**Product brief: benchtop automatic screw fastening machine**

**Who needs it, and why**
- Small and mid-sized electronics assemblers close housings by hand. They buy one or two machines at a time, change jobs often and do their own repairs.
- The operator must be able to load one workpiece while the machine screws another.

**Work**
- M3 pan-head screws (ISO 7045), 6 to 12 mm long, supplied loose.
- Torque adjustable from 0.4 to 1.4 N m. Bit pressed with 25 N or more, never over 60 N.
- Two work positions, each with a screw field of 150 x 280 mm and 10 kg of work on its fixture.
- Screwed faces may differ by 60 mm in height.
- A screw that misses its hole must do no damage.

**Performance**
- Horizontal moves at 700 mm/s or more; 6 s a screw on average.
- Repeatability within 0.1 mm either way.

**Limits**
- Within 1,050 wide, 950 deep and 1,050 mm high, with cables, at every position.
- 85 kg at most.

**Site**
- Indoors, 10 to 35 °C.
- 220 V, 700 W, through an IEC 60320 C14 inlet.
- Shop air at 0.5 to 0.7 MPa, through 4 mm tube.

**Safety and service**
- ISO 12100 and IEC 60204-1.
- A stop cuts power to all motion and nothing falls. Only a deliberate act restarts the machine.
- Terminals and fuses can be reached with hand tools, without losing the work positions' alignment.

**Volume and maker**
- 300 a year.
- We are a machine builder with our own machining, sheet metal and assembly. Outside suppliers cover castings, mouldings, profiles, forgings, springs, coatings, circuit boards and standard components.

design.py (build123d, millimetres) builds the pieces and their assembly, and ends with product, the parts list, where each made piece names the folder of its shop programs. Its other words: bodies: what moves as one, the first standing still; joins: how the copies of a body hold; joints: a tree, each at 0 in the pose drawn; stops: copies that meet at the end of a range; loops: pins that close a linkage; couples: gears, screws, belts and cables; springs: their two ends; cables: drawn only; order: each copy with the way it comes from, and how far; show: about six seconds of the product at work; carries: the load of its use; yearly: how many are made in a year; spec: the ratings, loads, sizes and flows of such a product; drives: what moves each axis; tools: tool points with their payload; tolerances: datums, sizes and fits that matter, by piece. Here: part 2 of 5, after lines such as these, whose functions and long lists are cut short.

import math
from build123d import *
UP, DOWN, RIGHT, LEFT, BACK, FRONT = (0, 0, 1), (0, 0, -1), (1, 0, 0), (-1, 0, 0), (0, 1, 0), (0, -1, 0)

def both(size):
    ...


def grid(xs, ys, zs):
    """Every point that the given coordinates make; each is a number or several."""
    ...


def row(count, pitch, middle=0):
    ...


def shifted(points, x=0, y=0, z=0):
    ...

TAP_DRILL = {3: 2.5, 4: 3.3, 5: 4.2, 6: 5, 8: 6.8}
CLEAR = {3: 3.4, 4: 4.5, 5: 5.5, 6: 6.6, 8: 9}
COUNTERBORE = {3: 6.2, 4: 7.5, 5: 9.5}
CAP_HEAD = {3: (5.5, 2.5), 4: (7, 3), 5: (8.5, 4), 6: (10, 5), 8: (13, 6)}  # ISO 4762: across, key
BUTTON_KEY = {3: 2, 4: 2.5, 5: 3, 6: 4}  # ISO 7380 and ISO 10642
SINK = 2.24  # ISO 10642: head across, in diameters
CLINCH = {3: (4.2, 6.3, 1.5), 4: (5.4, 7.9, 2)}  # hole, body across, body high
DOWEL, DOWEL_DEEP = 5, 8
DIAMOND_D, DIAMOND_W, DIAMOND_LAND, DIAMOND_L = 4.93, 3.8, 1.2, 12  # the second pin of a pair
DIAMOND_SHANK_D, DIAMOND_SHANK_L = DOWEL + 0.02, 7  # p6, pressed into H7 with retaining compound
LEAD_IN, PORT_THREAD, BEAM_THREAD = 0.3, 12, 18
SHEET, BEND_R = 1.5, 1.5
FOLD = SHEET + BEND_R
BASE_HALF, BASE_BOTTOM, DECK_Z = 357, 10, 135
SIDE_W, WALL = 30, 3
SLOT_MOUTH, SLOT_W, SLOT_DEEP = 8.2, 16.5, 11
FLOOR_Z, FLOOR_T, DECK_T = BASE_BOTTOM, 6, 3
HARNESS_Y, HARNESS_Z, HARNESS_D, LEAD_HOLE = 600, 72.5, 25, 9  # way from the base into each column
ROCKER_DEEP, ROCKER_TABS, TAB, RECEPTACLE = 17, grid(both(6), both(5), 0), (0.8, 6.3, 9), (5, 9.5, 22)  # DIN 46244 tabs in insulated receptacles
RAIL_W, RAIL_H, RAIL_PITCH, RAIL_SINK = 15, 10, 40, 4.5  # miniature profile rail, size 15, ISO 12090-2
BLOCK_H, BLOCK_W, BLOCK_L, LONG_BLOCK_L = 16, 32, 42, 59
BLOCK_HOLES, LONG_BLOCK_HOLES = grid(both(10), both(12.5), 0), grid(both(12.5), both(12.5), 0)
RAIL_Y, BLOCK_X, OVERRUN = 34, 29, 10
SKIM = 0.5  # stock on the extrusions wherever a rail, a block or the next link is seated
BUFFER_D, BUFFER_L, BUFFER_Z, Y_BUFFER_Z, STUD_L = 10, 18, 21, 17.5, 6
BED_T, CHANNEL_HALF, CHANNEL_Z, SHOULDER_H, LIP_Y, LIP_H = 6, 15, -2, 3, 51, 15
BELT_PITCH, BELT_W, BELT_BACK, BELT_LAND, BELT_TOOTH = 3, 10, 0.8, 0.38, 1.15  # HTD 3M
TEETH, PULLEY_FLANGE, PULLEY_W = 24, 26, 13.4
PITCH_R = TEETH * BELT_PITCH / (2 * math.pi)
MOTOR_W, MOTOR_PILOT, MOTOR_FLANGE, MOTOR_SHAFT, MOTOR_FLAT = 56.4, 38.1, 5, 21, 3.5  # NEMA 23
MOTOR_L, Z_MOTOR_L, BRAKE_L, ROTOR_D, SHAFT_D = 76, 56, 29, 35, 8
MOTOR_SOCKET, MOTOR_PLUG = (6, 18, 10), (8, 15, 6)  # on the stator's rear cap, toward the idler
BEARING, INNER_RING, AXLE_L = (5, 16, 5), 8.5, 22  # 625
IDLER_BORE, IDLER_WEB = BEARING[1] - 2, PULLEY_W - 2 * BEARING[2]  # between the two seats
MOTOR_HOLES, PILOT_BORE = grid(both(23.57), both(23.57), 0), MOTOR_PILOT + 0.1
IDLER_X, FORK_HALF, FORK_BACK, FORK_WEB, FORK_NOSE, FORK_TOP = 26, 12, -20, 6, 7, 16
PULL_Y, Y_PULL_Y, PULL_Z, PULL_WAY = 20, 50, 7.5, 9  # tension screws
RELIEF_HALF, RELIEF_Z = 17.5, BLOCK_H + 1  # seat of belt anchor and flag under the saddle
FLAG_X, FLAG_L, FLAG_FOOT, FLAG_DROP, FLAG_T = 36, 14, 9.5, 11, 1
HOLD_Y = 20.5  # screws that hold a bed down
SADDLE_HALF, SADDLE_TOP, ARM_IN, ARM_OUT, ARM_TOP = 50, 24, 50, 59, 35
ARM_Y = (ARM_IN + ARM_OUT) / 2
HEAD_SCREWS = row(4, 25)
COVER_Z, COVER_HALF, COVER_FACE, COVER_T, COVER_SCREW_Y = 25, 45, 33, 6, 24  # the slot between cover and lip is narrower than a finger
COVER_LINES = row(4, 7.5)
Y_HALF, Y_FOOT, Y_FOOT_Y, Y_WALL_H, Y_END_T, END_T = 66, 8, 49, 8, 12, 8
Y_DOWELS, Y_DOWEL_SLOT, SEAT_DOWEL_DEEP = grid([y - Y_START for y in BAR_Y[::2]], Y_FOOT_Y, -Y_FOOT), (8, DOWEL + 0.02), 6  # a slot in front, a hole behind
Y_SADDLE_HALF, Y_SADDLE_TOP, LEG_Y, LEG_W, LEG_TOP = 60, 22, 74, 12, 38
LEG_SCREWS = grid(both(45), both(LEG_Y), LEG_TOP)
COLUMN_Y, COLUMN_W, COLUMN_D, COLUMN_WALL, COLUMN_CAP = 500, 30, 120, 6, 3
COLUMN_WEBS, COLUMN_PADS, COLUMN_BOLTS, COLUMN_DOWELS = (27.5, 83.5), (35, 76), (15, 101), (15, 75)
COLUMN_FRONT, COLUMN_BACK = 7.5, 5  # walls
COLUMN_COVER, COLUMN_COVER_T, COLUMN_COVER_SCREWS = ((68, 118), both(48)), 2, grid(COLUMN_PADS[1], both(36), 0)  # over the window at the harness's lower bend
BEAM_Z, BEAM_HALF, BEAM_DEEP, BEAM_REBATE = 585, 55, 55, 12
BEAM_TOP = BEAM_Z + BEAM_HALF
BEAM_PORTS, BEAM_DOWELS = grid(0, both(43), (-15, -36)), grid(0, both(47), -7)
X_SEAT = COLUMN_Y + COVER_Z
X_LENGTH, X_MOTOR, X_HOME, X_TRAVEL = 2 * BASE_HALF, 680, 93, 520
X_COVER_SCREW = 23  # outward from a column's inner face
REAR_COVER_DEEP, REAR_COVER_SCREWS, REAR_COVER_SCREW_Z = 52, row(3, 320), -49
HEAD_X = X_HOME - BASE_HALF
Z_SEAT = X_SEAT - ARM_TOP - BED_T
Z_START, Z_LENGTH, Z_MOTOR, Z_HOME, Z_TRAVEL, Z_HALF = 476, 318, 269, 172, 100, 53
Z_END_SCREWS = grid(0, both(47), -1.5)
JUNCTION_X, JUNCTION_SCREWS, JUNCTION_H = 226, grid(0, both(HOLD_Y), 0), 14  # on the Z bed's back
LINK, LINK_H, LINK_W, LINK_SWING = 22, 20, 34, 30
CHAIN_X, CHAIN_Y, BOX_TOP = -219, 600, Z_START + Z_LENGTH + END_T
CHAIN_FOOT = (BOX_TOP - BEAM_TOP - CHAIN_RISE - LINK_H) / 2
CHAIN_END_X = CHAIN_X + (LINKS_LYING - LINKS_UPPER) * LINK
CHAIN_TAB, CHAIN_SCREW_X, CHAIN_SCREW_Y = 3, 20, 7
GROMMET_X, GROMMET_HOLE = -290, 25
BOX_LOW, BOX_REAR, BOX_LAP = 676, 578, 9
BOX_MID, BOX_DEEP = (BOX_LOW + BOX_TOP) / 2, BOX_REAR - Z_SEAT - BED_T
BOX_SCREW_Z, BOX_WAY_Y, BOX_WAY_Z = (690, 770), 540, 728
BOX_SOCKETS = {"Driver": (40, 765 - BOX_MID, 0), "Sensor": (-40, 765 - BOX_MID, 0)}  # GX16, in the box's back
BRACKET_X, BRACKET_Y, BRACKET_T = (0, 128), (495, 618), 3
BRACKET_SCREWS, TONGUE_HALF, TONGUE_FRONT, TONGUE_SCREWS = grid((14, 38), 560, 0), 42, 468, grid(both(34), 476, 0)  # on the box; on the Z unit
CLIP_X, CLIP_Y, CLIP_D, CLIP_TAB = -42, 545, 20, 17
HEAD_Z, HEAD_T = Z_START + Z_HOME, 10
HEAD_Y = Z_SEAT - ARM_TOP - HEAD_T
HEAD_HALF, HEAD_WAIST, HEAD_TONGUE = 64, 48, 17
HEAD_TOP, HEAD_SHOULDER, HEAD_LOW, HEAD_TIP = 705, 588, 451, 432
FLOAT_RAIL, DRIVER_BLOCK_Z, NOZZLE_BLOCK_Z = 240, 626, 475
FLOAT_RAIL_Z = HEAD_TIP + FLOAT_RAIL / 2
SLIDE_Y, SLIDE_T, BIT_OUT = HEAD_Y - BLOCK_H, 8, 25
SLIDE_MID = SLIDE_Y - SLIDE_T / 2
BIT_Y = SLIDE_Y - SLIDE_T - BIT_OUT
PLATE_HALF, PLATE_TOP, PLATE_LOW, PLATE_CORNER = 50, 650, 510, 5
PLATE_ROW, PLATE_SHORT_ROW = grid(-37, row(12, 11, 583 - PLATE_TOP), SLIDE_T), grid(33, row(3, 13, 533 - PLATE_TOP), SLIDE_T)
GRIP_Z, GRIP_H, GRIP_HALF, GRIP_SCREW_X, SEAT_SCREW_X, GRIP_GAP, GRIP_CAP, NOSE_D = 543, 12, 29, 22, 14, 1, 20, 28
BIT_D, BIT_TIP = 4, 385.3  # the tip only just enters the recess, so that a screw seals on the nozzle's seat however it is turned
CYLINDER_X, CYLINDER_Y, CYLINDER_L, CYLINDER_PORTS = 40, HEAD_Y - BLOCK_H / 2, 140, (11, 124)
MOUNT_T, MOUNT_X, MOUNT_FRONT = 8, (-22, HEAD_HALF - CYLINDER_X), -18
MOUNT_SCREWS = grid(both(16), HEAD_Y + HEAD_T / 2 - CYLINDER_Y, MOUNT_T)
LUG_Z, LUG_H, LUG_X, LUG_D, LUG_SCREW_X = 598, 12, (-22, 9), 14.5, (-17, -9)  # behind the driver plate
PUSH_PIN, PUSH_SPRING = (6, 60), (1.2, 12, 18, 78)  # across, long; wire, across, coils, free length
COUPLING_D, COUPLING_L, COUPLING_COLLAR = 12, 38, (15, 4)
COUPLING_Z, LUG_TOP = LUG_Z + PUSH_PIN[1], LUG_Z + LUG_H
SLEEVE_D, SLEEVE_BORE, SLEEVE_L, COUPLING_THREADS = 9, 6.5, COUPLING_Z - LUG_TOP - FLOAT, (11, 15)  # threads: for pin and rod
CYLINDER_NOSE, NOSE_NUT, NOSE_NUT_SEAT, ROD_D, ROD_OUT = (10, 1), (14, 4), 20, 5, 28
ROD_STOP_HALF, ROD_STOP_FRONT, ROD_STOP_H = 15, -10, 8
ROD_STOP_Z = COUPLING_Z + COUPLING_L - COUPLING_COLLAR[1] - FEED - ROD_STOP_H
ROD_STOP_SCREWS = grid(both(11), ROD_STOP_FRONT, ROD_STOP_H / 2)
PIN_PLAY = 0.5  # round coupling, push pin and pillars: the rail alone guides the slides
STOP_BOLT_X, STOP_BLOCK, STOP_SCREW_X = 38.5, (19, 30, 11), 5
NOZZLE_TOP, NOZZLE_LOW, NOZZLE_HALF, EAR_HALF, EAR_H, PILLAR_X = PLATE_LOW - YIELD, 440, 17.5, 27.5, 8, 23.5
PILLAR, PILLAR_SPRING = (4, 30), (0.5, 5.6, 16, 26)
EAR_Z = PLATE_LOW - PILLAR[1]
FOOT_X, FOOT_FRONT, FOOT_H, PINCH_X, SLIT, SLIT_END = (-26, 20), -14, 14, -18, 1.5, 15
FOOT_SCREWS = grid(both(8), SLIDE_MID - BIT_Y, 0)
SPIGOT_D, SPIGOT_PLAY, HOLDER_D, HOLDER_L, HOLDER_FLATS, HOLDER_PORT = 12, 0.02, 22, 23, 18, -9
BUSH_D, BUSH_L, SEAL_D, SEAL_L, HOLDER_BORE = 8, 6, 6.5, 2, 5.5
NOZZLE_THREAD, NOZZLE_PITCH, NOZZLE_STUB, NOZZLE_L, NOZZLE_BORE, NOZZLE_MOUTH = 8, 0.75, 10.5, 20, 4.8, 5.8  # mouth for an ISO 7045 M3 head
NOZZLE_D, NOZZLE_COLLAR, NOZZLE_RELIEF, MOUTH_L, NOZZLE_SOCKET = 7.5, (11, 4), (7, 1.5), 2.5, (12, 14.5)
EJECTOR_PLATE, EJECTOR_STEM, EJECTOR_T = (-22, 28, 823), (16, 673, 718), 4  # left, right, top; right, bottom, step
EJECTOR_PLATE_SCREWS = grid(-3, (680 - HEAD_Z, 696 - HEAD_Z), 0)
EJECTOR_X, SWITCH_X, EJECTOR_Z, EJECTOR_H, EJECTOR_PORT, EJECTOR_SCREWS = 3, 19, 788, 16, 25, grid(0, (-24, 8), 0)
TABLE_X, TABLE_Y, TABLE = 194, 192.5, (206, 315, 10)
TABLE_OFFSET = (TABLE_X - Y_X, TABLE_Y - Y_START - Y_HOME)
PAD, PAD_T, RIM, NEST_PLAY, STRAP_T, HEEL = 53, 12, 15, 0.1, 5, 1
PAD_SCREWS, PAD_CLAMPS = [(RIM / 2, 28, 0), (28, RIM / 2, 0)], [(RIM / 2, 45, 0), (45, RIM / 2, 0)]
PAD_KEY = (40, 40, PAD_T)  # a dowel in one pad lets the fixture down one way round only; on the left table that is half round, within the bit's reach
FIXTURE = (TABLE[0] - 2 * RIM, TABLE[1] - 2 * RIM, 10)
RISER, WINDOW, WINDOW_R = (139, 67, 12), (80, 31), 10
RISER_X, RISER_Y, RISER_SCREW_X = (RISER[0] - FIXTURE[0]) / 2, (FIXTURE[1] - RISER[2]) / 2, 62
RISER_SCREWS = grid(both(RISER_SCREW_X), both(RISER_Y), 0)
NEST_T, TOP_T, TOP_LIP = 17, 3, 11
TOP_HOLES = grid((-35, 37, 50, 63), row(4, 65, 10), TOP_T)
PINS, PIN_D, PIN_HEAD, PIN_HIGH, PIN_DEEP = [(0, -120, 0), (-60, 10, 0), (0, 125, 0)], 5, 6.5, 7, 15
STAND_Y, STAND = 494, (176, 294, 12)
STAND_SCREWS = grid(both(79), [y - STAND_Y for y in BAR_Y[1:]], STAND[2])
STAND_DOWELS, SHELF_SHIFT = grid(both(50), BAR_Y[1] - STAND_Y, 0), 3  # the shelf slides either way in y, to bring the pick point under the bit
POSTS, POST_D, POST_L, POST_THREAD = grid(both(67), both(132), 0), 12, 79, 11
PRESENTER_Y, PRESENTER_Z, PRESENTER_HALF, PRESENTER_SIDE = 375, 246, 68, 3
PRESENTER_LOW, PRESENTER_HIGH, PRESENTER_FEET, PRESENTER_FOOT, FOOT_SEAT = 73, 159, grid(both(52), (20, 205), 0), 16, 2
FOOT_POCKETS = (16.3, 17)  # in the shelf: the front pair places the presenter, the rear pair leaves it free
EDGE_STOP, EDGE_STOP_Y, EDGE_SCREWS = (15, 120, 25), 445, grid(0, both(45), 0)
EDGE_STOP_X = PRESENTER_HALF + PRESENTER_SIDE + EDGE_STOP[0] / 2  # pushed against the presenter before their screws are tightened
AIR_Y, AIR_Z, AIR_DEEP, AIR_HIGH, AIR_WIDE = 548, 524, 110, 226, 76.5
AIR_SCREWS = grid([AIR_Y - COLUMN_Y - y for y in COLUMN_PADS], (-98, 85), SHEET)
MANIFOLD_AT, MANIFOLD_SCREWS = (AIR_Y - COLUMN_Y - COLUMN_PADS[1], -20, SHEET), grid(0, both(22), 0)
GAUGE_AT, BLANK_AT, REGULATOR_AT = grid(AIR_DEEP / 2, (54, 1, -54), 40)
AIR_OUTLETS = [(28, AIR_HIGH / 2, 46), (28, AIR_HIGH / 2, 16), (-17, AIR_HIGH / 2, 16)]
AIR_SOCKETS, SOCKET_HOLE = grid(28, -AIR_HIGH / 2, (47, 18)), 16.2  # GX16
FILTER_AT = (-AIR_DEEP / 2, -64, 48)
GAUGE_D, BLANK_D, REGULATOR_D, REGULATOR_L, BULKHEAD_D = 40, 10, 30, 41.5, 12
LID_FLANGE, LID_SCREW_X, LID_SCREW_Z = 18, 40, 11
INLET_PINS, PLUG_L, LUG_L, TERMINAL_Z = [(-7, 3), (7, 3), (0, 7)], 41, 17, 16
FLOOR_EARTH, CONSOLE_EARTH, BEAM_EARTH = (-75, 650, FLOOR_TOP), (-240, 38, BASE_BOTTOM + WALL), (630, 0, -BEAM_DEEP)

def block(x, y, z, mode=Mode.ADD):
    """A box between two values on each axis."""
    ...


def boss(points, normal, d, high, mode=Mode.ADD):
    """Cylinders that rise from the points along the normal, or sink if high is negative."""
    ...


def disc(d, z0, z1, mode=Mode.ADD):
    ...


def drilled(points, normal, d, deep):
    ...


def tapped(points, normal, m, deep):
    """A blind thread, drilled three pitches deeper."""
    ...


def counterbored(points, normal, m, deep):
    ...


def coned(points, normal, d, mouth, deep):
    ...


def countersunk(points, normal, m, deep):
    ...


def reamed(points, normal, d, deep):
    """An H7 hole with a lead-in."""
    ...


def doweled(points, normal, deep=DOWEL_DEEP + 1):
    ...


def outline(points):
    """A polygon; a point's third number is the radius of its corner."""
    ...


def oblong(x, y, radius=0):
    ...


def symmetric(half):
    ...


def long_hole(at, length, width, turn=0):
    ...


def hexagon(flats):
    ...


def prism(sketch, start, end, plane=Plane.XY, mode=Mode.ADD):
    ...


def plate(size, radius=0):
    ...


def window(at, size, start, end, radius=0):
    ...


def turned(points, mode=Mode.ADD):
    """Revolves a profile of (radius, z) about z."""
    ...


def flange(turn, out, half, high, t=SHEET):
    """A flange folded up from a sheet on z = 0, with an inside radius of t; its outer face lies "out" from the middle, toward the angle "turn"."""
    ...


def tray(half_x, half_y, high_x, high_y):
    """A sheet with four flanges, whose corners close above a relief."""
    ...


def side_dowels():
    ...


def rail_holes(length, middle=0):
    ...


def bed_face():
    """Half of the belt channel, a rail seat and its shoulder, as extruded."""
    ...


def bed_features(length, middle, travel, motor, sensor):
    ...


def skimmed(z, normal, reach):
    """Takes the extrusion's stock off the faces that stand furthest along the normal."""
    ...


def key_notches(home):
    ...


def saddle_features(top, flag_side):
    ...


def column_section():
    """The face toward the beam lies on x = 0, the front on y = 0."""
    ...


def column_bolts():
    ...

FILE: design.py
def on_column(x, points):
    """Where points of the beam's end lie on a column."""
    return [(x, COVER_Z - z, BEAM_Z + y) for _, y, z in points]


def beam_bolts():
    return on_column(COLUMN_WALL, BEAM_PORTS)


def make_right_column():
    with BuildPart() as part:
        prism(column_section(), BASE_BOTTOM, BEAM_TOP - COLUMN_CAP)
        bolts = column_bolts() + beam_bolts()
        drilled(bolts, RIGHT, CLEAR[8], COLUMN_WALL)
        drilled(bolts, LEFT, 14, COLUMN_W)
        drilled(grid(0, HARNESS_Y - COLUMN_Y, (HARNESS_Z, BEAM_Z)), LEFT, HARNESS_D, COLUMN_WALL)
        drilled([(COLUMN_W, HARNESS_Y - COLUMN_Y, HARNESS_Z)], RIGHT, HARNESS_D, WALL)
        drilled([(COLUMN_W, y, HARNESS_Z + z) for y, z, _ in COLUMN_COVER_SCREWS], RIGHT, 4, 7)
        reamed(shifted(side_dowels(), y=-COLUMN_Y) + on_column(0, BEAM_DOWELS), LEFT, DOWEL, COLUMN_WALL)
        tapped(on_column(0, grid(0, both(RAIL_Y), BUFFER_Z)), LEFT, 4, STUD_L + 1.5)
        drilled(grid(X_COVER_SCREW, 0, [BEAM_Z + z for z in both(COVER_SCREW_Y)]), FRONT, 3, COLUMN_FRONT)
        drilled(grid(COLUMN_W / 2, COLUMN_WEBS, BEAM_TOP - COLUMN_CAP), UP, 4, PORT_THREAD)
    return part.part


def make_left_column():
    """It also takes the X belt's tension screws and the air box."""
    with BuildPart() as part:
        mirror(make_right_column(), Plane.YZ)
        pulls = grid(-COLUMN_WALL, COVER_Z - PULL_Z, [BEAM_Z + z for z in both(PULL_Y)])
        drilled(pulls, LEFT, CLEAR[4], COLUMN_WALL)
        drilled(pulls, RIGHT, PULL_WAY, COLUMN_W)
        drilled([(-COLUMN_W, AIR_Y - COLUMN_Y - x, AIR_Z + y) for x, y, _ in AIR_SCREWS + shifted(MANIFOLD_SCREWS, *MANIFOLD_AT)], LEFT, 4, 7)
    return part.part


def make_column_cap():
    with BuildPart() as part:
        prism(oblong(both(COLUMN_W / 2), (0, COLUMN_D), 1), 0, COLUMN_CAP)
        countersunk(grid(0, COLUMN_WEBS, COLUMN_CAP), UP, 4, COLUMN_CAP)  # the chain runs over them
    return part.part


def make_column_cover():
    with BuildPart() as part:
        prism(oblong(*COLUMN_COVER, 4), 0, COLUMN_COVER_T)
        drilled(COLUMN_COVER_SCREWS, DOWN, CLEAR[4], COLUMN_COVER_T)
    return part.part


def beam_section():
    step = BEAM_REBATE - BEAM_DEEP
    (_, port, first), (_, _, second) = BEAM_PORTS[2:]
    with BuildSketch() as sketch:
        add(symmetric(bed_face() + [(LIP_Y, SHOULDER_H), (LIP_Y, LIP_H), (BEAM_HALF, LIP_H), (BEAM_HALF, step), (BEAM_HALF - SHEET, step), (BEAM_HALF - SHEET, -BEAM_DEEP)]))
        add(symmetric([(port - 7, -BED_T), (port - 7, first - 7, 3), (BEAM_HALF - WALL, first - 7), (BEAM_HALF - WALL, second + 7), (port - 7, second + 7, 3),
                       (port - 7, step, 3), (BEAM_HALF - 8, step), (BEAM_HALF - 8, WALL - BEAM_DEEP)]), mode=Mode.SUBTRACT)
        with Locations(*[p[1:] for p in BEAM_PORTS]):
            Circle(TAP_DRILL[8] / 2, mode=Mode.SUBTRACT)
    return sketch.sketch


def motor_window():
    half = MOTOR_W / 2 + 7
    return oblong((X_MOTOR - half, X_LENGTH + 8), both(half), 6)


def make_beam():
    with BuildPart() as part:
        prism(beam_section(), 0, X_LENGTH, Plane.YZ)
        bed_features(X_LENGTH, X_HOME + X_TRAVEL / 2, X_TRAVEL, X_MOTOR, X_HOME - FLAG_X)
        key_notches(X_HOME)
        prism(motor_window(), -BEAM_DEEP, WALL - BEAM_DEEP, mode=Mode.SUBTRACT)
        drilled([(X_HOME - FLAG_X, 0, -BEAM_DEEP)], DOWN, LEAD_HOLE, WALL)
        drilled([BEAM_EARTH], DOWN, CLEAR[4], WALL)
        for x, normal in ((0, LEFT), (X_LENGTH, RIGHT)):
            drilled(shifted(BEAM_PORTS, x), normal, 8, BEAM_THREAD)
            reamed(shifted(BEAM_DOWELS, x), normal, DOWEL, DOWEL_DEEP + 1)
        for side in (1, -1):
            drilled(grid([BASE_HALF + x for x in REAR_COVER_SCREWS], side * BEAM_HALF, REAR_COVER_SCREW_Z), (0, side, 0), 3, 8)
    return part.part


def chain_screws(way):
    return grid(way * CHAIN_SCREW_X, both(CHAIN_SCREW_Y), CHAIN_TAB - CHAIN_FOOT - LINK_H / 2)


def make_beam_rear_cover():
    """A channel over the X motor and the harness; its back lies on z = 0 and the chain on its +y flange."""
    rear, half = COLUMN_Y + COLUMN_D, BASE_HALF - 0.5
    with BuildPart() as part:
        block(both(half), both(BEAM_HALF - FOLD), (0, SHEET))
        for side in (1, -1):
            flange(90 * side, BEAM_HALF, half, REAR_COVER_DEEP - 0.5)
            drilled(grid(REAR_COVER_SCREWS, side * BEAM_HALF, rear - X_SEAT + REAR_COVER_SCREW_Z), (0, side, 0), CLEAR[3], SHEET)
        drilled([(GROMMET_X, BEAM_HALF, rear - CHAIN_Y)], BACK, GROMMET_HOLE, SHEET)
        drilled([(CHAIN_X + x, BEAM_HALF, rear - CHAIN_Y + y) for x, y, _ in chain_screws(-1)], BACK, CLINCH[3][0], SHEET)
    return part.part


def cover_section():
    """The face plate of X and Z: bevelled edges, four fine lines, and a rib behind each row of screws."""
    with BuildSketch() as sketch:
        add(symmetric([(COVER_SCREW_Y - 4, COVER_T - 2.5), (COVER_SCREW_Y - 4, 0), (COVER_SCREW_Y + 4, 0), (COVER_SCREW_Y + 4, COVER_T - 2.5), (COVER_FACE - 1, COVER_T - 2.5),
                       (COVER_HALF - 3, 0), (COVER_HALF, 0), (COVER_HALF, 2), (COVER_FACE, COVER_T)]))
        with Locations(*grid(COVER_LINES, COVER_T, 0)):
            Rectangle(1.2, 1, mode=Mode.SUBTRACT)
    return sketch.sketch


def x_cover_screws():
    return grid((-X_COVER_SCREW, X_LENGTH + X_COVER_SCREW), both(COVER_SCREW_Y), COVER_T)


def z_cover_screws():
    return grid((-END_T / 2, Z_LENGTH + END_T / 2), both(COVER_SCREW_Y), COVER_T)


def make_x_cover():
    with BuildPart() as part:
        prism(cover_section(), -COLUMN_W, X_LENGTH + COLUMN_W, Plane.YZ)
        drilled(x_cover_screws(), UP, CLEAR[3], COVER_T)
    return part.part


def make_z_cover():
    with BuildPart() as part:
        prism(cover_section(), -END_T, Z_LENGTH + END_T, Plane.YZ)
        drilled(z_cover_screws(), UP, CLEAR[3], COVER_T)
    return part.part


def saddle_section():
    """X and Z: a plate behind the cover, with an arm past each of its edges."""
    under, top = BLOCK_H - SKIM, ARM_TOP + SKIM
    return symmetric([(RELIEF_HALF, RELIEF_Z), (RELIEF_HALF, under), (ARM_OUT, under), (ARM_OUT, top), (ARM_IN, top), (ARM_IN, SADDLE_TOP)])


def saddle_body():
    prism(saddle_section(), -SADDLE_HALF, SADDLE_HALF, Plane.YZ)
    skimmed(BLOCK_H, DOWN, ARM_OUT)
    skimmed(ARM_TOP, UP, ARM_OUT)


def make_x_saddle():
    with BuildPart() as part:
        saddle_body()
        saddle_features(SADDLE_TOP, -1)
        drilled(grid(both(HOLD_Y), both(ARM_Y), ARM_TOP), UP, 5, ARM_TOP)
        doweled(grid(0, both(ARM_Y), ARM_TOP), UP)
    return part.part


# ================================================================ Z unit
def z_bed_section():
    return symmetric(bed_face() + [(LIP_Y, SHOULDER_H), (LIP_Y, LIP_H), (Z_HALF, LIP_H), (Z_HALF, -BED_T - SKIM)])


def z_hold_down(across):
    return grid([BEAM_Z - Z_START + y for y in both(ARM_Y)], across, 0)


def box_screws(side):
    return grid([z - Z_START for z in BOX_SCREW_Z], side * Z_HALF, Z_END_SCREWS[0][2])


def make_z_bed():
    with BuildPart() as part:
        prism(z_bed_section(), 0, Z_LENGTH, Plane.YZ)
        skimmed(-BED_T, DOWN, Z_LENGTH)
        bed_features(Z_LENGTH, Z_HOME - Z_TRAVEL / 2, Z_TRAVEL, Z_MOTOR, Z_HOME + FLAG_X)
        key_notches(Z_HOME)
        drilled(z_hold_down(both(HOLD_Y)), UP, CLEAR[5], BED_T)
        reamed(shifted(z_hold_down(0), z=-BED_T), DOWN, DOWEL, BED_T)
        drilled(shifted(JUNCTION_SCREWS, JUNCTION_X), UP, 3, BED_T)
        tapped(Z_END_SCREWS, LEFT, 4, 10)
        tapped(shifted(Z_END_SCREWS, Z_LENGTH), RIGHT, 4, 10)
        for side in (1, -1):
            tapped(box_screws(side), (0, side, 0), 3, 8)
    return part.part


def make_z_end_plate():
    """The lower one takes the tension screws, the upper one the chain bracket."""
    with BuildPart() as part:
        prism(oblong(both(Z_HALF), (-BED_T, COVER_Z), 1), -END_T, 0, Plane.YZ)
        counterbored(shifted(Z_END_SCREWS, -END_T), LEFT, 4, END_T)
        drilled(grid(-END_T, both(PULL_Y), PULL_Z), LEFT, CLEAR[4], END_T)
        drilled([(-END_T, x, Z_SEAT - y) for x, y, _ in TONGUE_SCREWS], LEFT, 4, END_T)
        drilled(grid(0, both(RAIL_Y), BUFFER_Z), RIGHT, 4, END_T)
        tapped(grid(-END_T / 2, both(COVER_SCREW_Y), COVER_Z), UP, 3, 8)
    return part.part


def make_z_saddle():
    with BuildPart() as part:
        saddle_body()
        saddle_features(SADDLE_TOP, 1)
        drilled(grid(HEAD_SCREWS, both(ARM_Y), ARM_TOP), UP, 5, ARM_TOP)
        doweled(grid(0, both(ARM_Y), ARM_TOP), UP)
    return part.part


def box_top_holes(points):
    return [(x, BOX_TOP - BOX_MID, BOX_REAR - y) for x, y, _ in points]


def clip_screw():
    return [(CLIP_X + CLIP_TAB, CLIP_Y, 0)]


def make_motor_box():
    """Covers the Z motor and props the chain bracket; its back lies on z = 0."""
    with BuildPart() as part:
        tray(Z_HALF + SHEET, BOX_TOP - BOX_MID, BOX_DEEP + BOX_LAP, BOX_DEEP - 0.5)
        for side in (1, -1):
            drilled([(y, Z_START + x - BOX_MID, BOX_DEEP + BED_T + z) for x, y, z in box_screws(side)], (-side, 0, 0), CLEAR[3], SHEET)
        drilled(box_top_holes(BRACKET_SCREWS + clip_screw()), BACK, CLINCH[4][0], SHEET)
        drilled([(Z_HALF, BOX_WAY_Z - BOX_MID, BOX_REAR - BOX_WAY_Y)], LEFT, GROMMET_HOLE, SHEET)
        drilled(BOX_SOCKETS.values(), DOWN, SOCKET_HOLE, SHEET)
    return part.part


def bracket_chain_screws():
    return [(CHAIN_END_X - HEAD_X + x, CHAIN_Y + y, BRACKET_T) for x, y, _ in chain_screws(-1)]


def make_chain_bracket():
    (left, right), (front, rear) = BRACKET_X, BRACKET_Y
    tongue = [(-TONGUE_HALF, front, 3), (-TONGUE_HALF, TONGUE_FRONT, 3), (TONGUE_HALF, TONGUE_FRONT, 3), (TONGUE_HALF, front, 8)]
    with BuildPart() as part:
        prism(outline(tongue + [(right, front, 8), (right, rear, 3), (Z_HALF + 20, rear, 3), (Z_HALF, BOX_REAR - 8, 8), (left, BOX_REAR - 8, 3), (left, front, 8)]), 0, BRACKET_T)
        drilled(BRACKET_SCREWS + TONGUE_SCREWS, DOWN, CLEAR[4], BRACKET_T)
        drilled(bracket_chain_screws(), UP, 3, BRACKET_T)
    return part.part


# ================================================================ head; plates lie with x to the right, y up and z to the front
def stop_block_screws():
    return grid([x + a for x in both(STOP_BOLT_X) for a in both(STOP_SCREW_X)], HEAD_LOW + STOP_BLOCK[2] / 2 - HEAD_Z, 0)


def make_head_plate():
    edge = [(HEAD_TONGUE, HEAD_TIP, 2), (HEAD_TONGUE, HEAD_LOW, 6), (HEAD_WAIST, HEAD_LOW, 1), (HEAD_WAIST, HEAD_SHOULDER, 6), (HEAD_HALF, HEAD_SHOULDER, 2), (HEAD_HALF, HEAD_TOP, 1)]
    with BuildPart() as part:
        prism(symmetric([(x, z - HEAD_Z, radius) for x, z, radius in edge]), 0, HEAD_T)
        counterbored(grid(both(ARM_Y), HEAD_SCREWS, HEAD_T), UP, 5, HEAD_T)
        doweled(grid(both(ARM_Y), 0, 0), DOWN, 5)
        drilled(grid(0, rail_holes(FLOAT_RAIL, FLOAT_RAIL_Z - HEAD_Z), 0), DOWN, 3, HEAD_T)
        drilled(stop_block_screws(), DOWN, CLEAR[4], HEAD_T)
        drilled(EJECTOR_PLATE_SCREWS, DOWN, 4, HEAD_T)
        drilled([(CYLINDER_X + x, ROD_STOP_Z + z - HEAD_Z, 0) for x, _, z in ROD_STOP_SCREWS], DOWN, 4, HEAD_T)
        tapped([(CYLINDER_X + x, HEAD_TOP - HEAD_Z, HEAD_T / 2) for x, _, _ in MOUNT_SCREWS], BACK, 4, 10)
    return part.part


def make_cylinder_bracket():
    with BuildPart() as part:
        prism(oblong(MOUNT_X, (MOUNT_FRONT, HEAD_Y + HEAD_T - CYLINDER_Y), 2), 0, MOUNT_T)
        counterbored(MOUNT_SCREWS, UP, 4, MOUNT_T)
        disc(CYLINDER_NOSE[0] + 0.2, 0, MOUNT_T, Mode.SUBTRACT)
        disc(NOSE_NUT_SEAT, 0, NOSE_NUT[1], Mode.SUBTRACT)
    return part.part


def make_coupling():
    """Joins rod and push pin. Its collar ends the feed; its sleeve guides the spring and ends the float."""
    r, collar, under = COUPLING_D / 2, COUPLING_COLLAR[0] / 2, COUPLING_L - COUPLING_COLLAR[1]
    with BuildPart() as part:
        turned([(0, -SLEEVE_L), (SLEEVE_D / 2, -SLEEVE_L), (SLEEVE_D / 2, 0), (r, 0), (r, under), (collar, under), (collar, COUPLING_L), (0, COUPLING_L)])
        disc(SLEEVE_BORE, -SLEEVE_L, 0, Mode.SUBTRACT)
        disc(TAP_DRILL[ROD_D], 0, COUPLING_L, Mode.SUBTRACT)
        drilled([(0, 0, 0)], DOWN, ROD_D, COUPLING_THREADS[0])
        drilled([(0, 0, COUPLING_L)], UP, ROD_D, COUPLING_THREADS[1])
    return part.part


def make_rod_stop():
    """Takes the cylinder's 90 N, so that only spring and weight press on the bit."""
    with BuildPart() as part:
        prism(oblong(both(ROD_STOP_HALF), (ROD_STOP_FRONT, HEAD_Y - CYLINDER_Y), 1), 0, ROD_STOP_H)
        disc(COUPLING_D + PIN_PLAY, 0, ROD_STOP_H, Mode.SUBTRACT)
        drilled(ROD_STOP_SCREWS, FRONT, CLEAR[4], HEAD_Y - CYLINDER_Y - ROD_STOP_FRONT)
    return part.part


def make_push_lug():
    front = SLIDE_Y - CYLINDER_Y
    with BuildPart() as part:
        prism(oblong(LUG_X, (front, front + LUG_D), 1), 0, LUG_H)
        disc(PUSH_PIN[0] + PIN_PLAY, 0, LUG_H, Mode.SUBTRACT)
        counterbored(grid(LUG_SCREW_X, front + LUG_D, LUG_H / 2), BACK, 3, LUG_D)
    return part.part


def driver_plate_screws():
    return shifted(LONG_BLOCK_HOLES, 0, DRIVER_BLOCK_Z - PLATE_TOP, SLIDE_T)


def lug_screws():
    return grid([CYLINDER_X + x for x in LUG_SCREW_X], LUG_Z + LUG_H / 2 - PLATE_TOP, 0)


def make_driver_plate():
    low = PLATE_LOW - PLATE_TOP
    with BuildPart() as part:
        prism(symmetric([(PLATE_HALF, low, PLATE_CORNER), (PLATE_HALF, 0, 1)]), 0, SLIDE_T)
        counterbored(driver_plate_screws(), UP, 3, SLIDE_T)
        tapped(lug_screws(), DOWN, 3, 5.3)
        drilled(PLATE_ROW, UP, 4, SLIDE_T)
        drilled(PLATE_SHORT_ROW, UP, 3, SLIDE_T)
        drilled(grid(both(SEAT_SCREW_X), GRIP_Z - PLATE_TOP, 0), DOWN, CLEAR[4], SLIDE_T)
        tapped(grid(both(PILLAR_X), low, SLIDE_T / 2), FRONT, 3, 9)
    return part.part


def make_driver_seat():
    with BuildPart() as part:
        prism(oblong(both(GRIP_HALF), (GRIP_GAP / 2, BIT_OUT), 1), -GRIP_H / 2, GRIP_H / 2)
        disc(NOSE_D, -GRIP_H / 2, GRIP_H / 2, Mode.SUBTRACT)
        tapped(grid(both(GRIP_SCREW_X), GRIP_GAP / 2, 0), FRONT, 4, 11)
        tapped(grid(both(SEAT_SCREW_X), BIT_OUT, 0), BACK, 4, 10)
    return part.part


def make_driver_cap():
    with BuildPart() as part:
        prism(oblong(both(GRIP_HALF), (-GRIP_CAP, -GRIP_GAP / 2), 1), -GRIP_H / 2, GRIP_H / 2)
        disc(NOSE_D, -GRIP_H / 2, GRIP_H / 2, Mode.SUBTRACT)
        counterbored(grid(both(GRIP_SCREW_X), -GRIP_CAP, 0), FRONT, 4, GRIP_CAP)
    return part.part


def make_stop_block():
    wide, long, high = STOP_BLOCK
    rear = HEAD_Y - SLIDE_MID
    with BuildPart() as part:
        prism(oblong(both(wide / 2), (rear - long, rear), 1), 0, high)
        disc(8, 0, high, Mode.SUBTRACT)
        tapped(grid(both(STOP_SCREW_X), rear, high / 2), BACK, 4, 11.5)
    return part.part


def nozzle_slide_screws():
    return [(y, x, SLIDE_T) for x, y, _ in BLOCK_HOLES]


def make_nozzle_slide():
    edge = [(NOZZLE_HALF, NOZZLE_LOW, 1), (NOZZLE_HALF, EAR_Z, 2.5), (EAR_HALF, EAR_Z, 0.5), (EAR_HALF, EAR_Z + EAR_H, 0.5), (NOZZLE_HALF, EAR_Z + EAR_H, 2.5), (NOZZLE_HALF, NOZZLE_TOP, 1)]
    with BuildPart() as part:
        prism(symmetric([(x, z - NOZZLE_BLOCK_Z, radius) for x, z, radius in edge]), 0, SLIDE_T)
        counterbored(nozzle_slide_screws(), UP, 3, SLIDE_T)
        drilled(grid(both(PILLAR_X), EAR_Z + EAR_H - NOZZLE_BLOCK_Z, SLIDE_T / 2), BACK, PILLAR[0] + PIN_PLAY, EAR_H)
        tapped([(x, NOZZLE_LOW - NOZZLE_BLOCK_Z, SLIDE_T / 2) for x, _, _ in FOOT_SCREWS], FRONT, 4, 13)
    return part.part


def nozzle_block_outline():
    return oblong(FOOT_X, (FOOT_FRONT, SLIDE_Y - BIT_Y), 2)

def make_nozzle_block():
    """One screw across the slit pinches the holder."""
    with BuildPart() as part:
        prism(nozzle_block_outline(), 0, FOOT_H)
        reamed([(0, 0, 0)], DOWN, SPIGOT_D, FOOT_H)
        drilled(FOOT_SCREWS, DOWN, CLEAR[4], FOOT_H)
        counterbored([(PINCH_X, FOOT_FRONT, FOOT_H / 2)], FRONT, 4, -FOOT_FRONT)
        tapped([(PINCH_X, 0, FOOT_H / 2)], FRONT, 4, 12)
        block((FOOT_X[0], SLIT_END), both(SLIT / 2), (0, FOOT_H), Mode.SUBTRACT)
    return part.part


def make_nozzle_holder():
    """From the top: bush, O-ring, vacuum chamber with two M5 ports, nozzle thread."""
    spigot = (SPIGOT_D - SPIGOT_PLAY) / 2
    with BuildPart() as part:
        turned([(0, FOOT_H), (spigot - 0.5, FOOT_H), (spigot, FOOT_H - 0.5), (spigot, 0), (HOLDER_D / 2, 0), (HOLDER_D / 2, -HOLDER_L), (0, -HOLDER_L)])
        reamed([(0, 0, FOOT_H)], UP, BUSH_D, BUSH_L)
        drilled([(0, 0, FOOT_H)], UP, SEAL_D, BUSH_L + SEAL_L)
        disc(HOLDER_BORE, -HOLDER_L, FOOT_H, Mode.SUBTRACT)
        for d, deep in zip((NOZZLE_THREAD, NOZZLE_THREAD - NOZZLE_PITCH), NOZZLE_SOCKET):
            drilled([(0, 0, -HOLDER_L)], DOWN, d, deep)
        for side in (1, -1):
            block((side * HOLDER_FLATS / 2, side * HOLDER_D), both(HOLDER_D), (-HOLDER_L, 0), Mode.SUBTRACT)
        drilled([(HOLDER_FLATS / 2, 0, HOLDER_PORT)], RIGHT, 5, HOLDER_FLATS)
    return part.part


def make_nozzle():
    """Changed by hand for each size of screw; its collar is knurled."""
    (collar, collar_l), (relief, relief_l), thread = NOZZLE_COLLAR, NOZZLE_RELIEF, NOZZLE_THREAD / 2
    with BuildPart() as part:
        turned([(0, NOZZLE_STUB), (thread - 0.5, NOZZLE_STUB), (thread, NOZZLE_STUB - 0.5), (thread, relief_l), (relief / 2, relief_l), (relief / 2, 0), (collar / 2, 0),
                (collar / 2, -collar_l), (NOZZLE_D / 2, -collar_l), (NOZZLE_D / 2, -NOZZLE_L), (0, -NOZZLE_L)])
        disc(NOZZLE_BORE, -NOZZLE_L, NOZZLE_STUB, Mode.SUBTRACT)
        coned([(0, 0, -NOZZLE_L)], DOWN, NOZZLE_MOUTH, NOZZLE_MOUTH + 2 * LEAD_IN, MOUTH_L)
    return part.part


def ejector_screws():
    return [p for x in (EJECTOR_X, SWITCH_X) for p in shifted(EJECTOR_SCREWS, x, EJECTOR_Z - HEAD_Z, EJECTOR_T)]


def make_ejector_plate():
    (left, right, top), (stem, low, step) = EJECTOR_PLATE, EJECTOR_STEM
    with BuildPart() as part:
        prism(outline([(x, z - HEAD_Z, 3) for x, z in ((left, low), (stem, low), (stem, step), (right, step), (right, top), (left, top))]), 0, EJECTOR_T)
        drilled(EJECTOR_PLATE_SCREWS, DOWN, CLEAR[4], EJECTOR_T)
        drilled(ejector_screws(), UP, 3, EJECTOR_T)
    return part.part


# ================================================================ tables and fixtures
def table_corners():
    """Each with x and y pointing inward."""
    x, y, z = TABLE[0] / 2, TABLE[1] / 2, TABLE[2]
    return [Location(at, (0, 0, 90 * k)) for k, at in enumerate(((-x, -y, z), (x, -y, z), (x, y, z), (-x, y, z)))]


def make_table():
    """Drilled for either side of the machine."""
    with BuildPart() as part:
        plate(TABLE, 2)
        with Locations(*grid(both(TABLE_OFFSET[0]), -TABLE_OFFSET[1], 0)):
            counterbored([(y, x, TABLE[2]) for x, y, _ in LEG_SCREWS], UP, 5, TABLE[2])
            reamed(grid(both(LEG_Y), 0, 0), DOWN, DOWEL, TABLE[2])
        with Locations(*table_corners()):
            drilled(PAD_SCREWS, UP, 4, TABLE[2])
    return part.part


def make_corner_pad():
    with BuildPart() as part:
        prism(oblong((0, PAD), (0, PAD), 2), 0, PAD_T)
        drilled(PAD_SCREWS, DOWN, CLEAR[4], PAD_T)
        doweled([PAD_KEY], UP)
    return part.part


def make_corner_stop():
    rim, high = RIM - NEST_PLAY, FIXTURE[2] - HEEL
    with BuildPart() as part:
        prism(outline([(0, 0, 2), (PAD, 0, 2), (PAD, rim, 2), (rim, rim, 5.5), (rim, PAD, 2), (0, PAD, 2)]), 0, high)
        counterbored(shifted(PAD_SCREWS, z=high), UP, 4, high)
        drilled(PAD_CLAMPS, DOWN, 4, high)
    return part.part


def make_fixture_clamp():
    """Its heel stands on the corner stop, so that the screw presses its toe on the fixture."""
    back, toe = -RIM / 2, RIM + 3
    side = outline([(back, -HEEL), (back + 3, -HEEL), (back + 5, 0, 6), (toe, 0), (toe, STRAP_T - 2), (toe - 4, STRAP_T), (back, STRAP_T)])
    with BuildPart() as part:
        prism(side, -RIM / 2, RIM / 2, Plane.XZ)
        disc(CLEAR[4], -HEEL, STRAP_T, Mode.SUBTRACT)
    return part.part


def make_fixture_base():
    with BuildPart() as part:
        plate(FIXTURE, 6)
        counterbored(shifted(RISER_SCREWS, RISER_X), DOWN, 4, FIXTURE[2])
        for side in (1, -1):  # for an earthing lead, in front whichever way round the fixture lies
            tapped([(side * 34, -side * FIXTURE[1] / 2, FIXTURE[2] / 2)], (0, -side, 0), 5, 10)
        drilled([(PAD_KEY[0] - TABLE[0] / 2, PAD_KEY[1] - TABLE[1] / 2, 0)], DOWN, CLEAR[6], SEAT_DOWEL_DEEP)
    return part.part


def make_riser():
    with BuildPart() as part:
        plate(RISER, 0.5)
        window((0, 0), WINDOW, 0, RISER[2], WINDOW_R)
        tapped(grid(both(RISER_SCREW_X), -RISER[1] / 2, RISER[2] / 2), FRONT, 4, 12)
        tapped(grid(both(RISER_SCREW_X), RISER[1] / 2, RISER[2] / 2), BACK, 3, 11.5)
    return part.part


def make_fixture_block():
    with BuildPart() as part:
        plate((RISER[0], FIXTURE[1], NEST_T), 2)
        drilled(RISER_SCREWS, DOWN, CLEAR[3], NEST_T)
        reamed(shifted(PINS, z=NEST_T), UP, PIN_D, NEST_T)
        drilled(shifted(TOP_HOLES, z=-TOP_T), DOWN, CLEAR[5], NEST_T)
    return part.part


def make_fixture_top():
    with BuildPart() as part:
        prism(oblong((-RISER[0] / 2, RISER[0] / 2 + TOP_LIP), both(FIXTURE[1] / 2), 2), 0, TOP_T)
        countersunk(shifted(RISER_SCREWS, z=TOP_T), UP, 3, TOP_T)
        drilled(TOP_HOLES + shifted(PINS, z=TOP_T), UP, CLEAR[5], TOP_T)
    return part.part


def locating_pin_profile():
    shank, head = PIN_D / 2 + 0.03, PIN_HEAD / 2
    return [(shank - 0.5, -PIN_DEEP), (shank, 0.5 - PIN_DEEP), (shank, 0), (head, 0), (head, PIN_HIGH - 0.8), (head - 0.8, PIN_HIGH)]


def make_locating_pin():
    """Its knurled shank bites into the acetal block."""
    with BuildPart() as part:
        turned([(0, -PIN_DEEP), *locating_pin_profile(), (0, PIN_HIGH)])
    return part.part


# ================================================================ presenter's stand
def make_stand_base():
    with BuildPart() as part:
        plate(STAND, 2)
        counterbored(STAND_SCREWS, UP, 5, STAND[2])
        counterbored(POSTS, DOWN, 5, STAND[2])
        doweled(STAND_DOWELS, DOWN, SEAT_DOWEL_DEEP)
    return part.part


def make_post():
    with BuildPart() as part:
        disc(POST_D, 0, POST_L)
        tapped([(0, 0, 0)], DOWN, 5, POST_THREAD)
        tapped([(0, 0, POST_L)], UP, 5, POST_THREAD)
    return part.part


def shelf_slots():
    """Each with its depth: for the screws' heads, then for their shanks."""
    return [(long_hole(at, d + 2 * SHELF_SHIFT, d, 90), deep) for d, deep in ((COUNTERBORE[5], 5), (CLEAR[5], STAND[2])) for at in POSTS]


def make_shelf():
    with BuildPart() as part:
        plate(STAND, 2)
        for sketch, deep in shelf_slots():
            prism(sketch, STAND[2] - deep, STAND[2], mode=Mode.SUBTRACT)
        for pair, d in enumerate(FOOT_POCKETS):
            drilled(shifted(PRESENTER_FEET[pair::2], 0, PRESENTER_Y - STAND_Y, STAND[2]), UP, d, FOOT_SEAT)
        for x in both(EDGE_STOP_X):
            drilled(shifted(EDGE_SCREWS, x, EDGE_STOP_Y - STAND_Y), DOWN, 4, STAND[2])
    return part.part


def make_edge_stop():
    with BuildPart() as part:
        plate(EDGE_STOP)
        drilled(EDGE_SCREWS, DOWN, CLEAR[4], EDGE_STOP[2])
    return part.part


# ================================================================ air box
def lid_screws(side):
    return grid(both(LID_SCREW_X), side * AIR_HIGH / 2, AIR_WIDE + SHEET - LID_SCREW_Z)


def make_air_box():
    with BuildPart() as part:
        tray(AIR_DEEP / 2, AIR_HIGH / 2, AIR_WIDE, AIR_WIDE)
        drilled(AIR_SCREWS + shifted(MANIFOLD_SCREWS, *MANIFOLD_AT), UP, CLEAR[4], SHEET)
        drilled(grid(AIR_Y - X_SEAT + PULL_Z, [BEAM_Z - AIR_Z + z for z in both(PULL_Y)], SHEET), UP, PULL_WAY, SHEET)  # to the X belt's tension screws
        for at, d in ((GAUGE_AT, GAUGE_D + 0.3), (BLANK_AT, BLANK_D), (REGULATOR_AT, REGULATOR_D + 0.3)):
            drilled([at], RIGHT, d, SHEET)
        drilled(AIR_OUTLETS, BACK, BULKHEAD_D + 0.3, SHEET)
        drilled([FILTER_AT], LEFT, BULKHEAD_D + 0.3, SHEET)
        drilled(AIR_SOCKETS, FRONT, SOCKET_HOLE, SHEET)
        for side in (1, -1):
            drilled(lid_screws(side), (0, side, 0), CLEAR[3], SHEET)
    return part.part


def make_air_box_lid():
    """Its outer face lies on z = 0."""
    half = AIR_HIGH / 2 - SHEET
    with BuildPart() as part:
        block(both(AIR_DEEP / 2), both(half - 2.5 * SHEET), (0, SHEET))
        for side in (1, -1):
            flange(90 * side, half, AIR_DEEP / 2 - SHEET - 0.5, LID_FLANGE)
            drilled(grid(both(LID_SCREW_X), side * half, LID_SCREW_Z), (0, side, 0), CLINCH[3][0], SHEET)
    return part.part


# ================================================================ bought: fasteners
def socket(key, top, deep):
    prism(hexagon(key), top - deep, top, mode=Mode.SUBTRACT)


def make_cap_screw(m, length):
    across, key = CAP_HEAD[m]
    with BuildPart() as part:
        turned([(0, -length), (m / 2, -length), (m / 2, 0), (across / 2, 0), (across / 2, 0.9 * m), (across / 2 - 0.1 * m, m), (0, m)])
        socket(key, m, 0.55 * m)
    return part.part


def make_button_screw(m, length):
    with BuildPart() as part:
        with BuildSketch(Plane.XZ):
            with BuildLine():
                rim = Polyline((0.45 * m, 0.55 * m), (0, 0.55 * m), (0, -length), (m / 2, -length), (m / 2, 0), (0.95 * m, 0), (0.95 * m, 0.1 * m))
                RadiusArc(rim @ 0, rim @ 1, m)
            make_face()
        revolve(axis=Axis.Z)
        socket(BUTTON_KEY[m], 0.55 * m, 0.35 * m)
    return part.part


def make_countersunk_screw(m, length):
    with BuildPart() as part:
        turned([(0, -length), (m / 2, -length), (m / 2, (1 - SINK) * m / 2), (SINK * m / 2, 0), (0, 0)])
        socket(BUTTON_KEY[m], 0, 0.4 * m)
    return part.part


def make_set_screw():
    with BuildPart() as part:
        turned([(0, -6), (1.5, -6), (2, -5.5), (2, 0), (0, 0)])
        socket(2, 0, 2.3)
    return part.part


def make_shoulder_screw(d, length):
    with BuildPart() as part:
        disc(1.5 * d + 1, 0, 0.75 * d)
        disc(d, -length, 0)
        disc(d - 1, -length - 1.5 * d, -length)
        socket(d / 2, 0.75 * d, d / 2)
    return part.part


def make_nut(m, flats, high):
    with BuildPart() as part:
        prism(hexagon(flats), 0, high)
        disc(m, 0, high, Mode.SUBTRACT)
    return part.part


def make_lock_nut(m, flats):
    with BuildPart() as part:
        prism(hexagon(flats), 0, 0.8 * m)
        turned([(0, 0), (0.47 * flats, 0), (0.47 * flats, m + 1, 0.4), (0, m + 1)])
        disc(m, 0, m + 1, Mode.SUBTRACT)
    return part.part


def make_ring(bore, outside, high):
    with BuildPart() as part:
        disc(outside, 0, high)
        disc(bore, 0, high, Mode.SUBTRACT)
    return part.part


def make_clinch_nut(m):
    hole, across, high = CLINCH[m]
    with BuildPart() as part:
        turned([(m / 2, -0.9), (hole / 2, -0.9), (hole / 2, 0), (across / 2, 0), (across / 2, high), (m / 2, high)])
    return part.part


def make_slot_nut(m):
    with BuildPart() as part:
        prism(symmetric([(6, -6.5), (SLOT_W / 2 - 0.25, -4.5), (SLOT_W / 2 - 0.25, 0), (SLOT_MOUTH / 2 - 0.1, 0), (SLOT_MOUTH / 2 - 0.1, 1)]), -10, 10, Plane.YZ)
        disc(m, -6.5, 0, Mode.SUBTRACT)
        disc(m + 1, 0, 1, Mode.SUBTRACT)
    return part.part


def make_dowel(length):
    r = DOWEL / 2
    with BuildPart() as part:
        turned([(0, 0), (r - 0.5, 0), (r, 0.5), (r, length - 0.5), (r - 0.5, length), (0, length)])
    return part.part


def make_diamond_pin():
    """Its head bears on two lands, along y, and leaves the hole free along x."""
    shank, head, land = DIAMOND_SHANK_D / 2, DIAMOND_D / 2, DIAMOND_LAND / 2
    corner = math.sqrt(head ** 2 - land ** 2)
    with BuildSketch() as relief:
        Circle(DOWEL)
        add(symmetric([(land, -shank), (land, -corner), (DIAMOND_W / 2, 0), (land, corner), (land, shank)]), mode=Mode.SUBTRACT)
    with BuildPart() as part:
        turned([(0, 0), (shank - 0.5, 0), (shank, 0.5), (shank, DIAMOND_SHANK_L), (head, DIAMOND_SHANK_L), (head, DIAMOND_L - 0.5), (head - 0.5, DIAMOND_L), (0, DIAMOND_L)])
        prism(relief.sketch, DIAMOND_SHANK_L, DIAMOND_L, mode=Mode.SUBTRACT)
    return part.part


def make_standoff(m, flats, length):
    with BuildPart() as part:
        prism(hexagon(flats), 0, length)
        disc(m, -STUD_L, 0)
        drilled([(0, 0, length)], UP, m, 2 * m)
    return part.part


def make_buffer():
    with BuildPart() as part:
        turned([(0, -STUD_L), (2, -STUD_L), (2, 0), (BUFFER_D / 2, 0), (BUFFER_D / 2, BUFFER_L, 1), (0, BUFFER_L)])
    return part.part


def make_foot():
    with BuildPart() as part:
        turned([(0, -23), (4, -23), (4, 0), (20, 0), (20, FLOOR_Z, 4), (0, FLOOR_Z)])
    return part.part


def make_grommet(d, wall):
    hole, bore, lip = d / 2, d / 2 - 2, 0.58 * d
    with BuildPart() as part:
        turned([(bore, 2), (lip, 2, 1), (lip, 0), (hole, 0), (hole, -wall), (lip, -wall), (lip, -wall - 2, 1.5), (bore, -wall - 2)])
    return part.part


def make_cable_bush(d, length):
    r = d / 2
    with BuildPart() as part:
        turned([(r - 1.5, 2), (r + 2, 2, 1), (r + 2, 0), (r, 0), (r, -WALL), (r + 0.4, -WALL), (r, -WALL - 2), (r, -length), (r - 1.5, -length)])
    return part.part


def make_earth_lug():
    with BuildPart() as part:
        disc(8, 0, 0.8)
        block(both(2), (0, 12), (0, 0.8))
        boss([(0, 8, 2.8)], BACK, 5.6, LUG_L - 8)
        disc(4.3, 0, 0.8, Mode.SUBTRACT)
    return part.part


def make_receptacle():
    """Its mouth lies on z = 0."""
    with BuildPart() as part:
        plate(RECEPTACLE, 1.5)
        window((0, 0), (TAB[0] - 0.04, TAB[1]), 0, TAB[2])  # its springs grip the tab
        disc(3.2, TAB[2], RECEPTACLE[2], Mode.SUBTRACT)
    return part.part


def make_cable_clip():
    with BuildPart() as part:
        boss([(-CLIP_TAB, -6, CLIP_D / 2 + 1.5)], BACK, CLIP_D + 3, 12)
        block((-CLIP_TAB, 5), both(6), (0, 3))
        boss([(-CLIP_TAB, -6, CLIP_D / 2 + 1.5)], BACK, CLIP_D, 12, Mode.SUBTRACT)
        disc(CLEAR[4], 0, 3, Mode.SUBTRACT)
    return part.part


def make_o_ring():
    with BuildPart() as part:
        Torus((BIT_D + 1.5) / 2, 0.75)
    return part.part


def make_push_spring():
    wire, across = PUSH_SPRING[:2]
    return make_ring(across - 2 * wire, across, COUPLING_Z - LUG_TOP)


def make_nozzle_spring():
    wire, across = PILLAR_SPRING[:2]
    return make_ring(across - 2 * wire, across, PILLAR[1] - EAR_H)


# ================================================================ bought: guides and drives
def rail_section(play=0):
    half, waist = RAIL_W / 2 + play, RAIL_W / 2 - 1.2 + play
    return symmetric([(half, 0), (half, 5.3), (waist, 6.5), (waist, 7.3), (half, 8.5), (half, RAIL_H + play)])


def make_rail(length):
    with BuildPart() as part:
        prism(rail_section(), -length / 2, length / 2, Plane.YZ)
        drilled(grid(rail_holes(length), 0, RAIL_H), UP, 3.5, RAIL_H)
        drilled(grid(rail_holes(length), 0, RAIL_H), UP, 6, RAIL_SINK)
    return part.part


def make_block(length, holes):
    with BuildPart() as part:
        block(both(length / 2 - 7), both(BLOCK_W / 2), (4, BLOCK_H))
        block(both(length / 2), both(BLOCK_W / 2 - 0.4), (4, BLOCK_H - 0.4))  # ball returns and wipers
        prism(rail_section(0.03), -length / 2, length / 2, Plane.YZ, Mode.SUBTRACT)
        drilled(shifted(holes, z=BLOCK_H), UP, 3, 4)
    return part.part


def motor_socket(length):
    """The middle of its mouth."""
    return -MOTOR_W / 2 - MOTOR_SOCKET[0], 0, MOTOR_SOCKET[2] / 2 + 2 - length


def make_motor_plug():
    with BuildPart() as part:
        block((-MOTOR_PLUG[0], 0), both(MOTOR_PLUG[1] / 2), both(MOTOR_PLUG[2] / 2))
        block((-MOTOR_PLUG[0], 0), both(2), (0, MOTOR_PLUG[2] / 2 + 1.5))  # key and latch
    return part.part


def make_stator(length):
    """The face lies on z = 0, the body below."""
    with BuildPart() as part:
        prism(oblong(both(MOTOR_W / 2), both(MOTOR_W / 2), 4), -length, 0)
        for x, y, _ in MOTOR_HOLES:
            window((1.25 * x, 1.25 * y), (21, 21), -length, -MOTOR_FLANGE, 4.6)
        drilled(MOTOR_HOLES, UP, 5.1, MOTOR_FLANGE)
        disc(MOTOR_PILOT, 0, 1.6)
        with Locations(motor_socket(length)):
            block((0, MOTOR_SOCKET[0]), both(MOTOR_SOCKET[1] / 2), both(MOTOR_SOCKET[2] / 2))
        disc(ROTOR_D + 0.6, 12 - length, -12, Mode.SUBTRACT)
        disc(SHAFT_D + 0.06, 2 - length, 1.6, Mode.SUBTRACT)
    return part.part


def make_rotor(length):
    with BuildPart() as part:
        disc(SHAFT_D, 3 - length, MOTOR_SHAFT)
        disc(ROTOR_D, 12.05 - length, -12.05)
        block((MOTOR_FLAT, SHAFT_D), both(SHAFT_D), (6, MOTOR_SHAFT), Mode.SUBTRACT)
    return part.part


def toothed_wheel():
    tip = PITCH_R - BELT_LAND
    with BuildSketch() as teeth:
        Circle(tip)
        with PolarLocations(tip - 0.28, TEETH):
            Circle(1, mode=Mode.SUBTRACT)
    prism(teeth.sketch, 1 - PULLEY_W / 2, PULLEY_W / 2 - 1)
    for side in (1, -1):
        boss([(0, 0, side * PULLEY_W / 2)], (0, 0, side), PULLEY_FLANGE, -1)


def make_pulley():
    with BuildPart() as part:
        toothed_wheel()
        disc(SHAFT_D, -PULLEY_W / 2, PULLEY_W / 2, Mode.SUBTRACT)
        drilled([(PITCH_R, 0, 0)], RIGHT, 4, PITCH_R)
    return part.part


def make_idler():
    with BuildPart() as part:
        toothed_wheel()
        disc(IDLER_BORE, -PULLEY_W / 2, PULLEY_W / 2, Mode.SUBTRACT)
        for side in (1, -1):
            drilled([(0, 0, side * PULLEY_W / 2)], (0, 0, side), BEARING[1] - 0.012, BEARING[2])
    return part.part


def along_belt(s, motor, inset):
    """The point s along the pitch line from the idler's +y side, drawn in by inset."""
    span, arc, r = motor - IDLER_X, TEETH * BELT_PITCH / 2, PITCH_R - inset
    back, s = divmod(s % (2 * (span + arc)), span + arc)
    turn = max(0, s - span) / PITCH_R
    x, y = min(s, span) + r * math.sin(turn), r * math.cos(turn)
    return (motor - x, -y) if back else (IDLER_X + x, y)


def make_belt(motor, home):
    span = motor - IDLER_X
    teeth = [(k + 0.5) * BELT_PITCH for k in range(round(2 * span / BELT_PITCH) + TEETH)]
    with BuildPart() as part:
        with BuildSketch():
            with Locations((IDLER_X + span / 2, 0)):
                SlotCenterToCenter(span, 2 * (PITCH_R + BELT_BACK))
                SlotCenterToCenter(span, 2 * (PITCH_R - BELT_LAND), mode=Mode.SUBTRACT)
            with Locations(*[along_belt(home - IDLER_X + s, motor, BELT_LAND + BELT_TOOTH - 0.85) for s in teeth]):
                Circle(0.85)
        extrude(amount=BELT_W)
    return part.part


def chain_body(start, end, eye, pin):
    """Two cheeks and their cross bars; the outer halves carry the eye, the inner ones the pin."""
    half, cheek = LINK_W / 2, 4
    pivots = [x for x in (eye, pin) if x is not None]
    block((start, end), both(half), both(LINK_H / 2))
    boss(grid(pivots, -half, 0), BACK, LINK_H, LINK_W)
    block((start - LINK, end + LINK), both(half - cheek), both(LINK_H / 2 - 1.5), Mode.SUBTRACT)
    for x in pivots:
        block((x - (7 if x == pin else LINK), x + (7 if x == eye else LINK)), both(half - cheek), both(LINK_H), Mode.SUBTRACT)
    if eye is not None:
        boss([(eye, cheek / 2 - half - 0.1, 0)], BACK, LINK_H + 1, LINK_W - cheek + 0.2, Mode.SUBTRACT)
        boss([(eye, -half, 0)], BACK, 6.2, LINK_W, Mode.SUBTRACT)
    if pin is not None:
        for side in (1, -1):
            drilled([(pin, side * half, 0)], (0, side, 0), LINK_H + 1, cheek / 2)
            boss([(pin, side * half, 0)], (0, side, 0), 6, -cheek / 2)


def make_chain_link():
    with BuildPart() as part:
        chain_body(0, LINK, 0, LINK)
    return part.part


def make_chain_end(way):
    """The mounting tab points along way."""
    tip, low = way * (CHAIN_SCREW_X + 6), -CHAIN_FOOT - LINK_H / 2
    with BuildPart() as part:
        chain_body(*sorted((0, tip)), *((0, None) if way > 0 else (None, 0)))
        block((0, tip), both(LINK_W / 2 - 4), (0, LINK_H), Mode.SUBTRACT)
        block((way * 12, tip), both(LINK_W / 2), (low, low + CHAIN_TAB))
        drilled(chain_screws(way), UP, CLEAR[3], CHAIN_TAB)
        for y in row(3, 8):  # the cables are tied to this comb
            block((tip - 2 * way, tip + 6 * way), (y - 1.5, y + 1.5), (low + 1.5, low + 3.5))
            block((tip + 5 * way, tip + 7 * way), (y - 2.5, y + 2.5), (low + 1.5, low + 3.5))
    return part.part
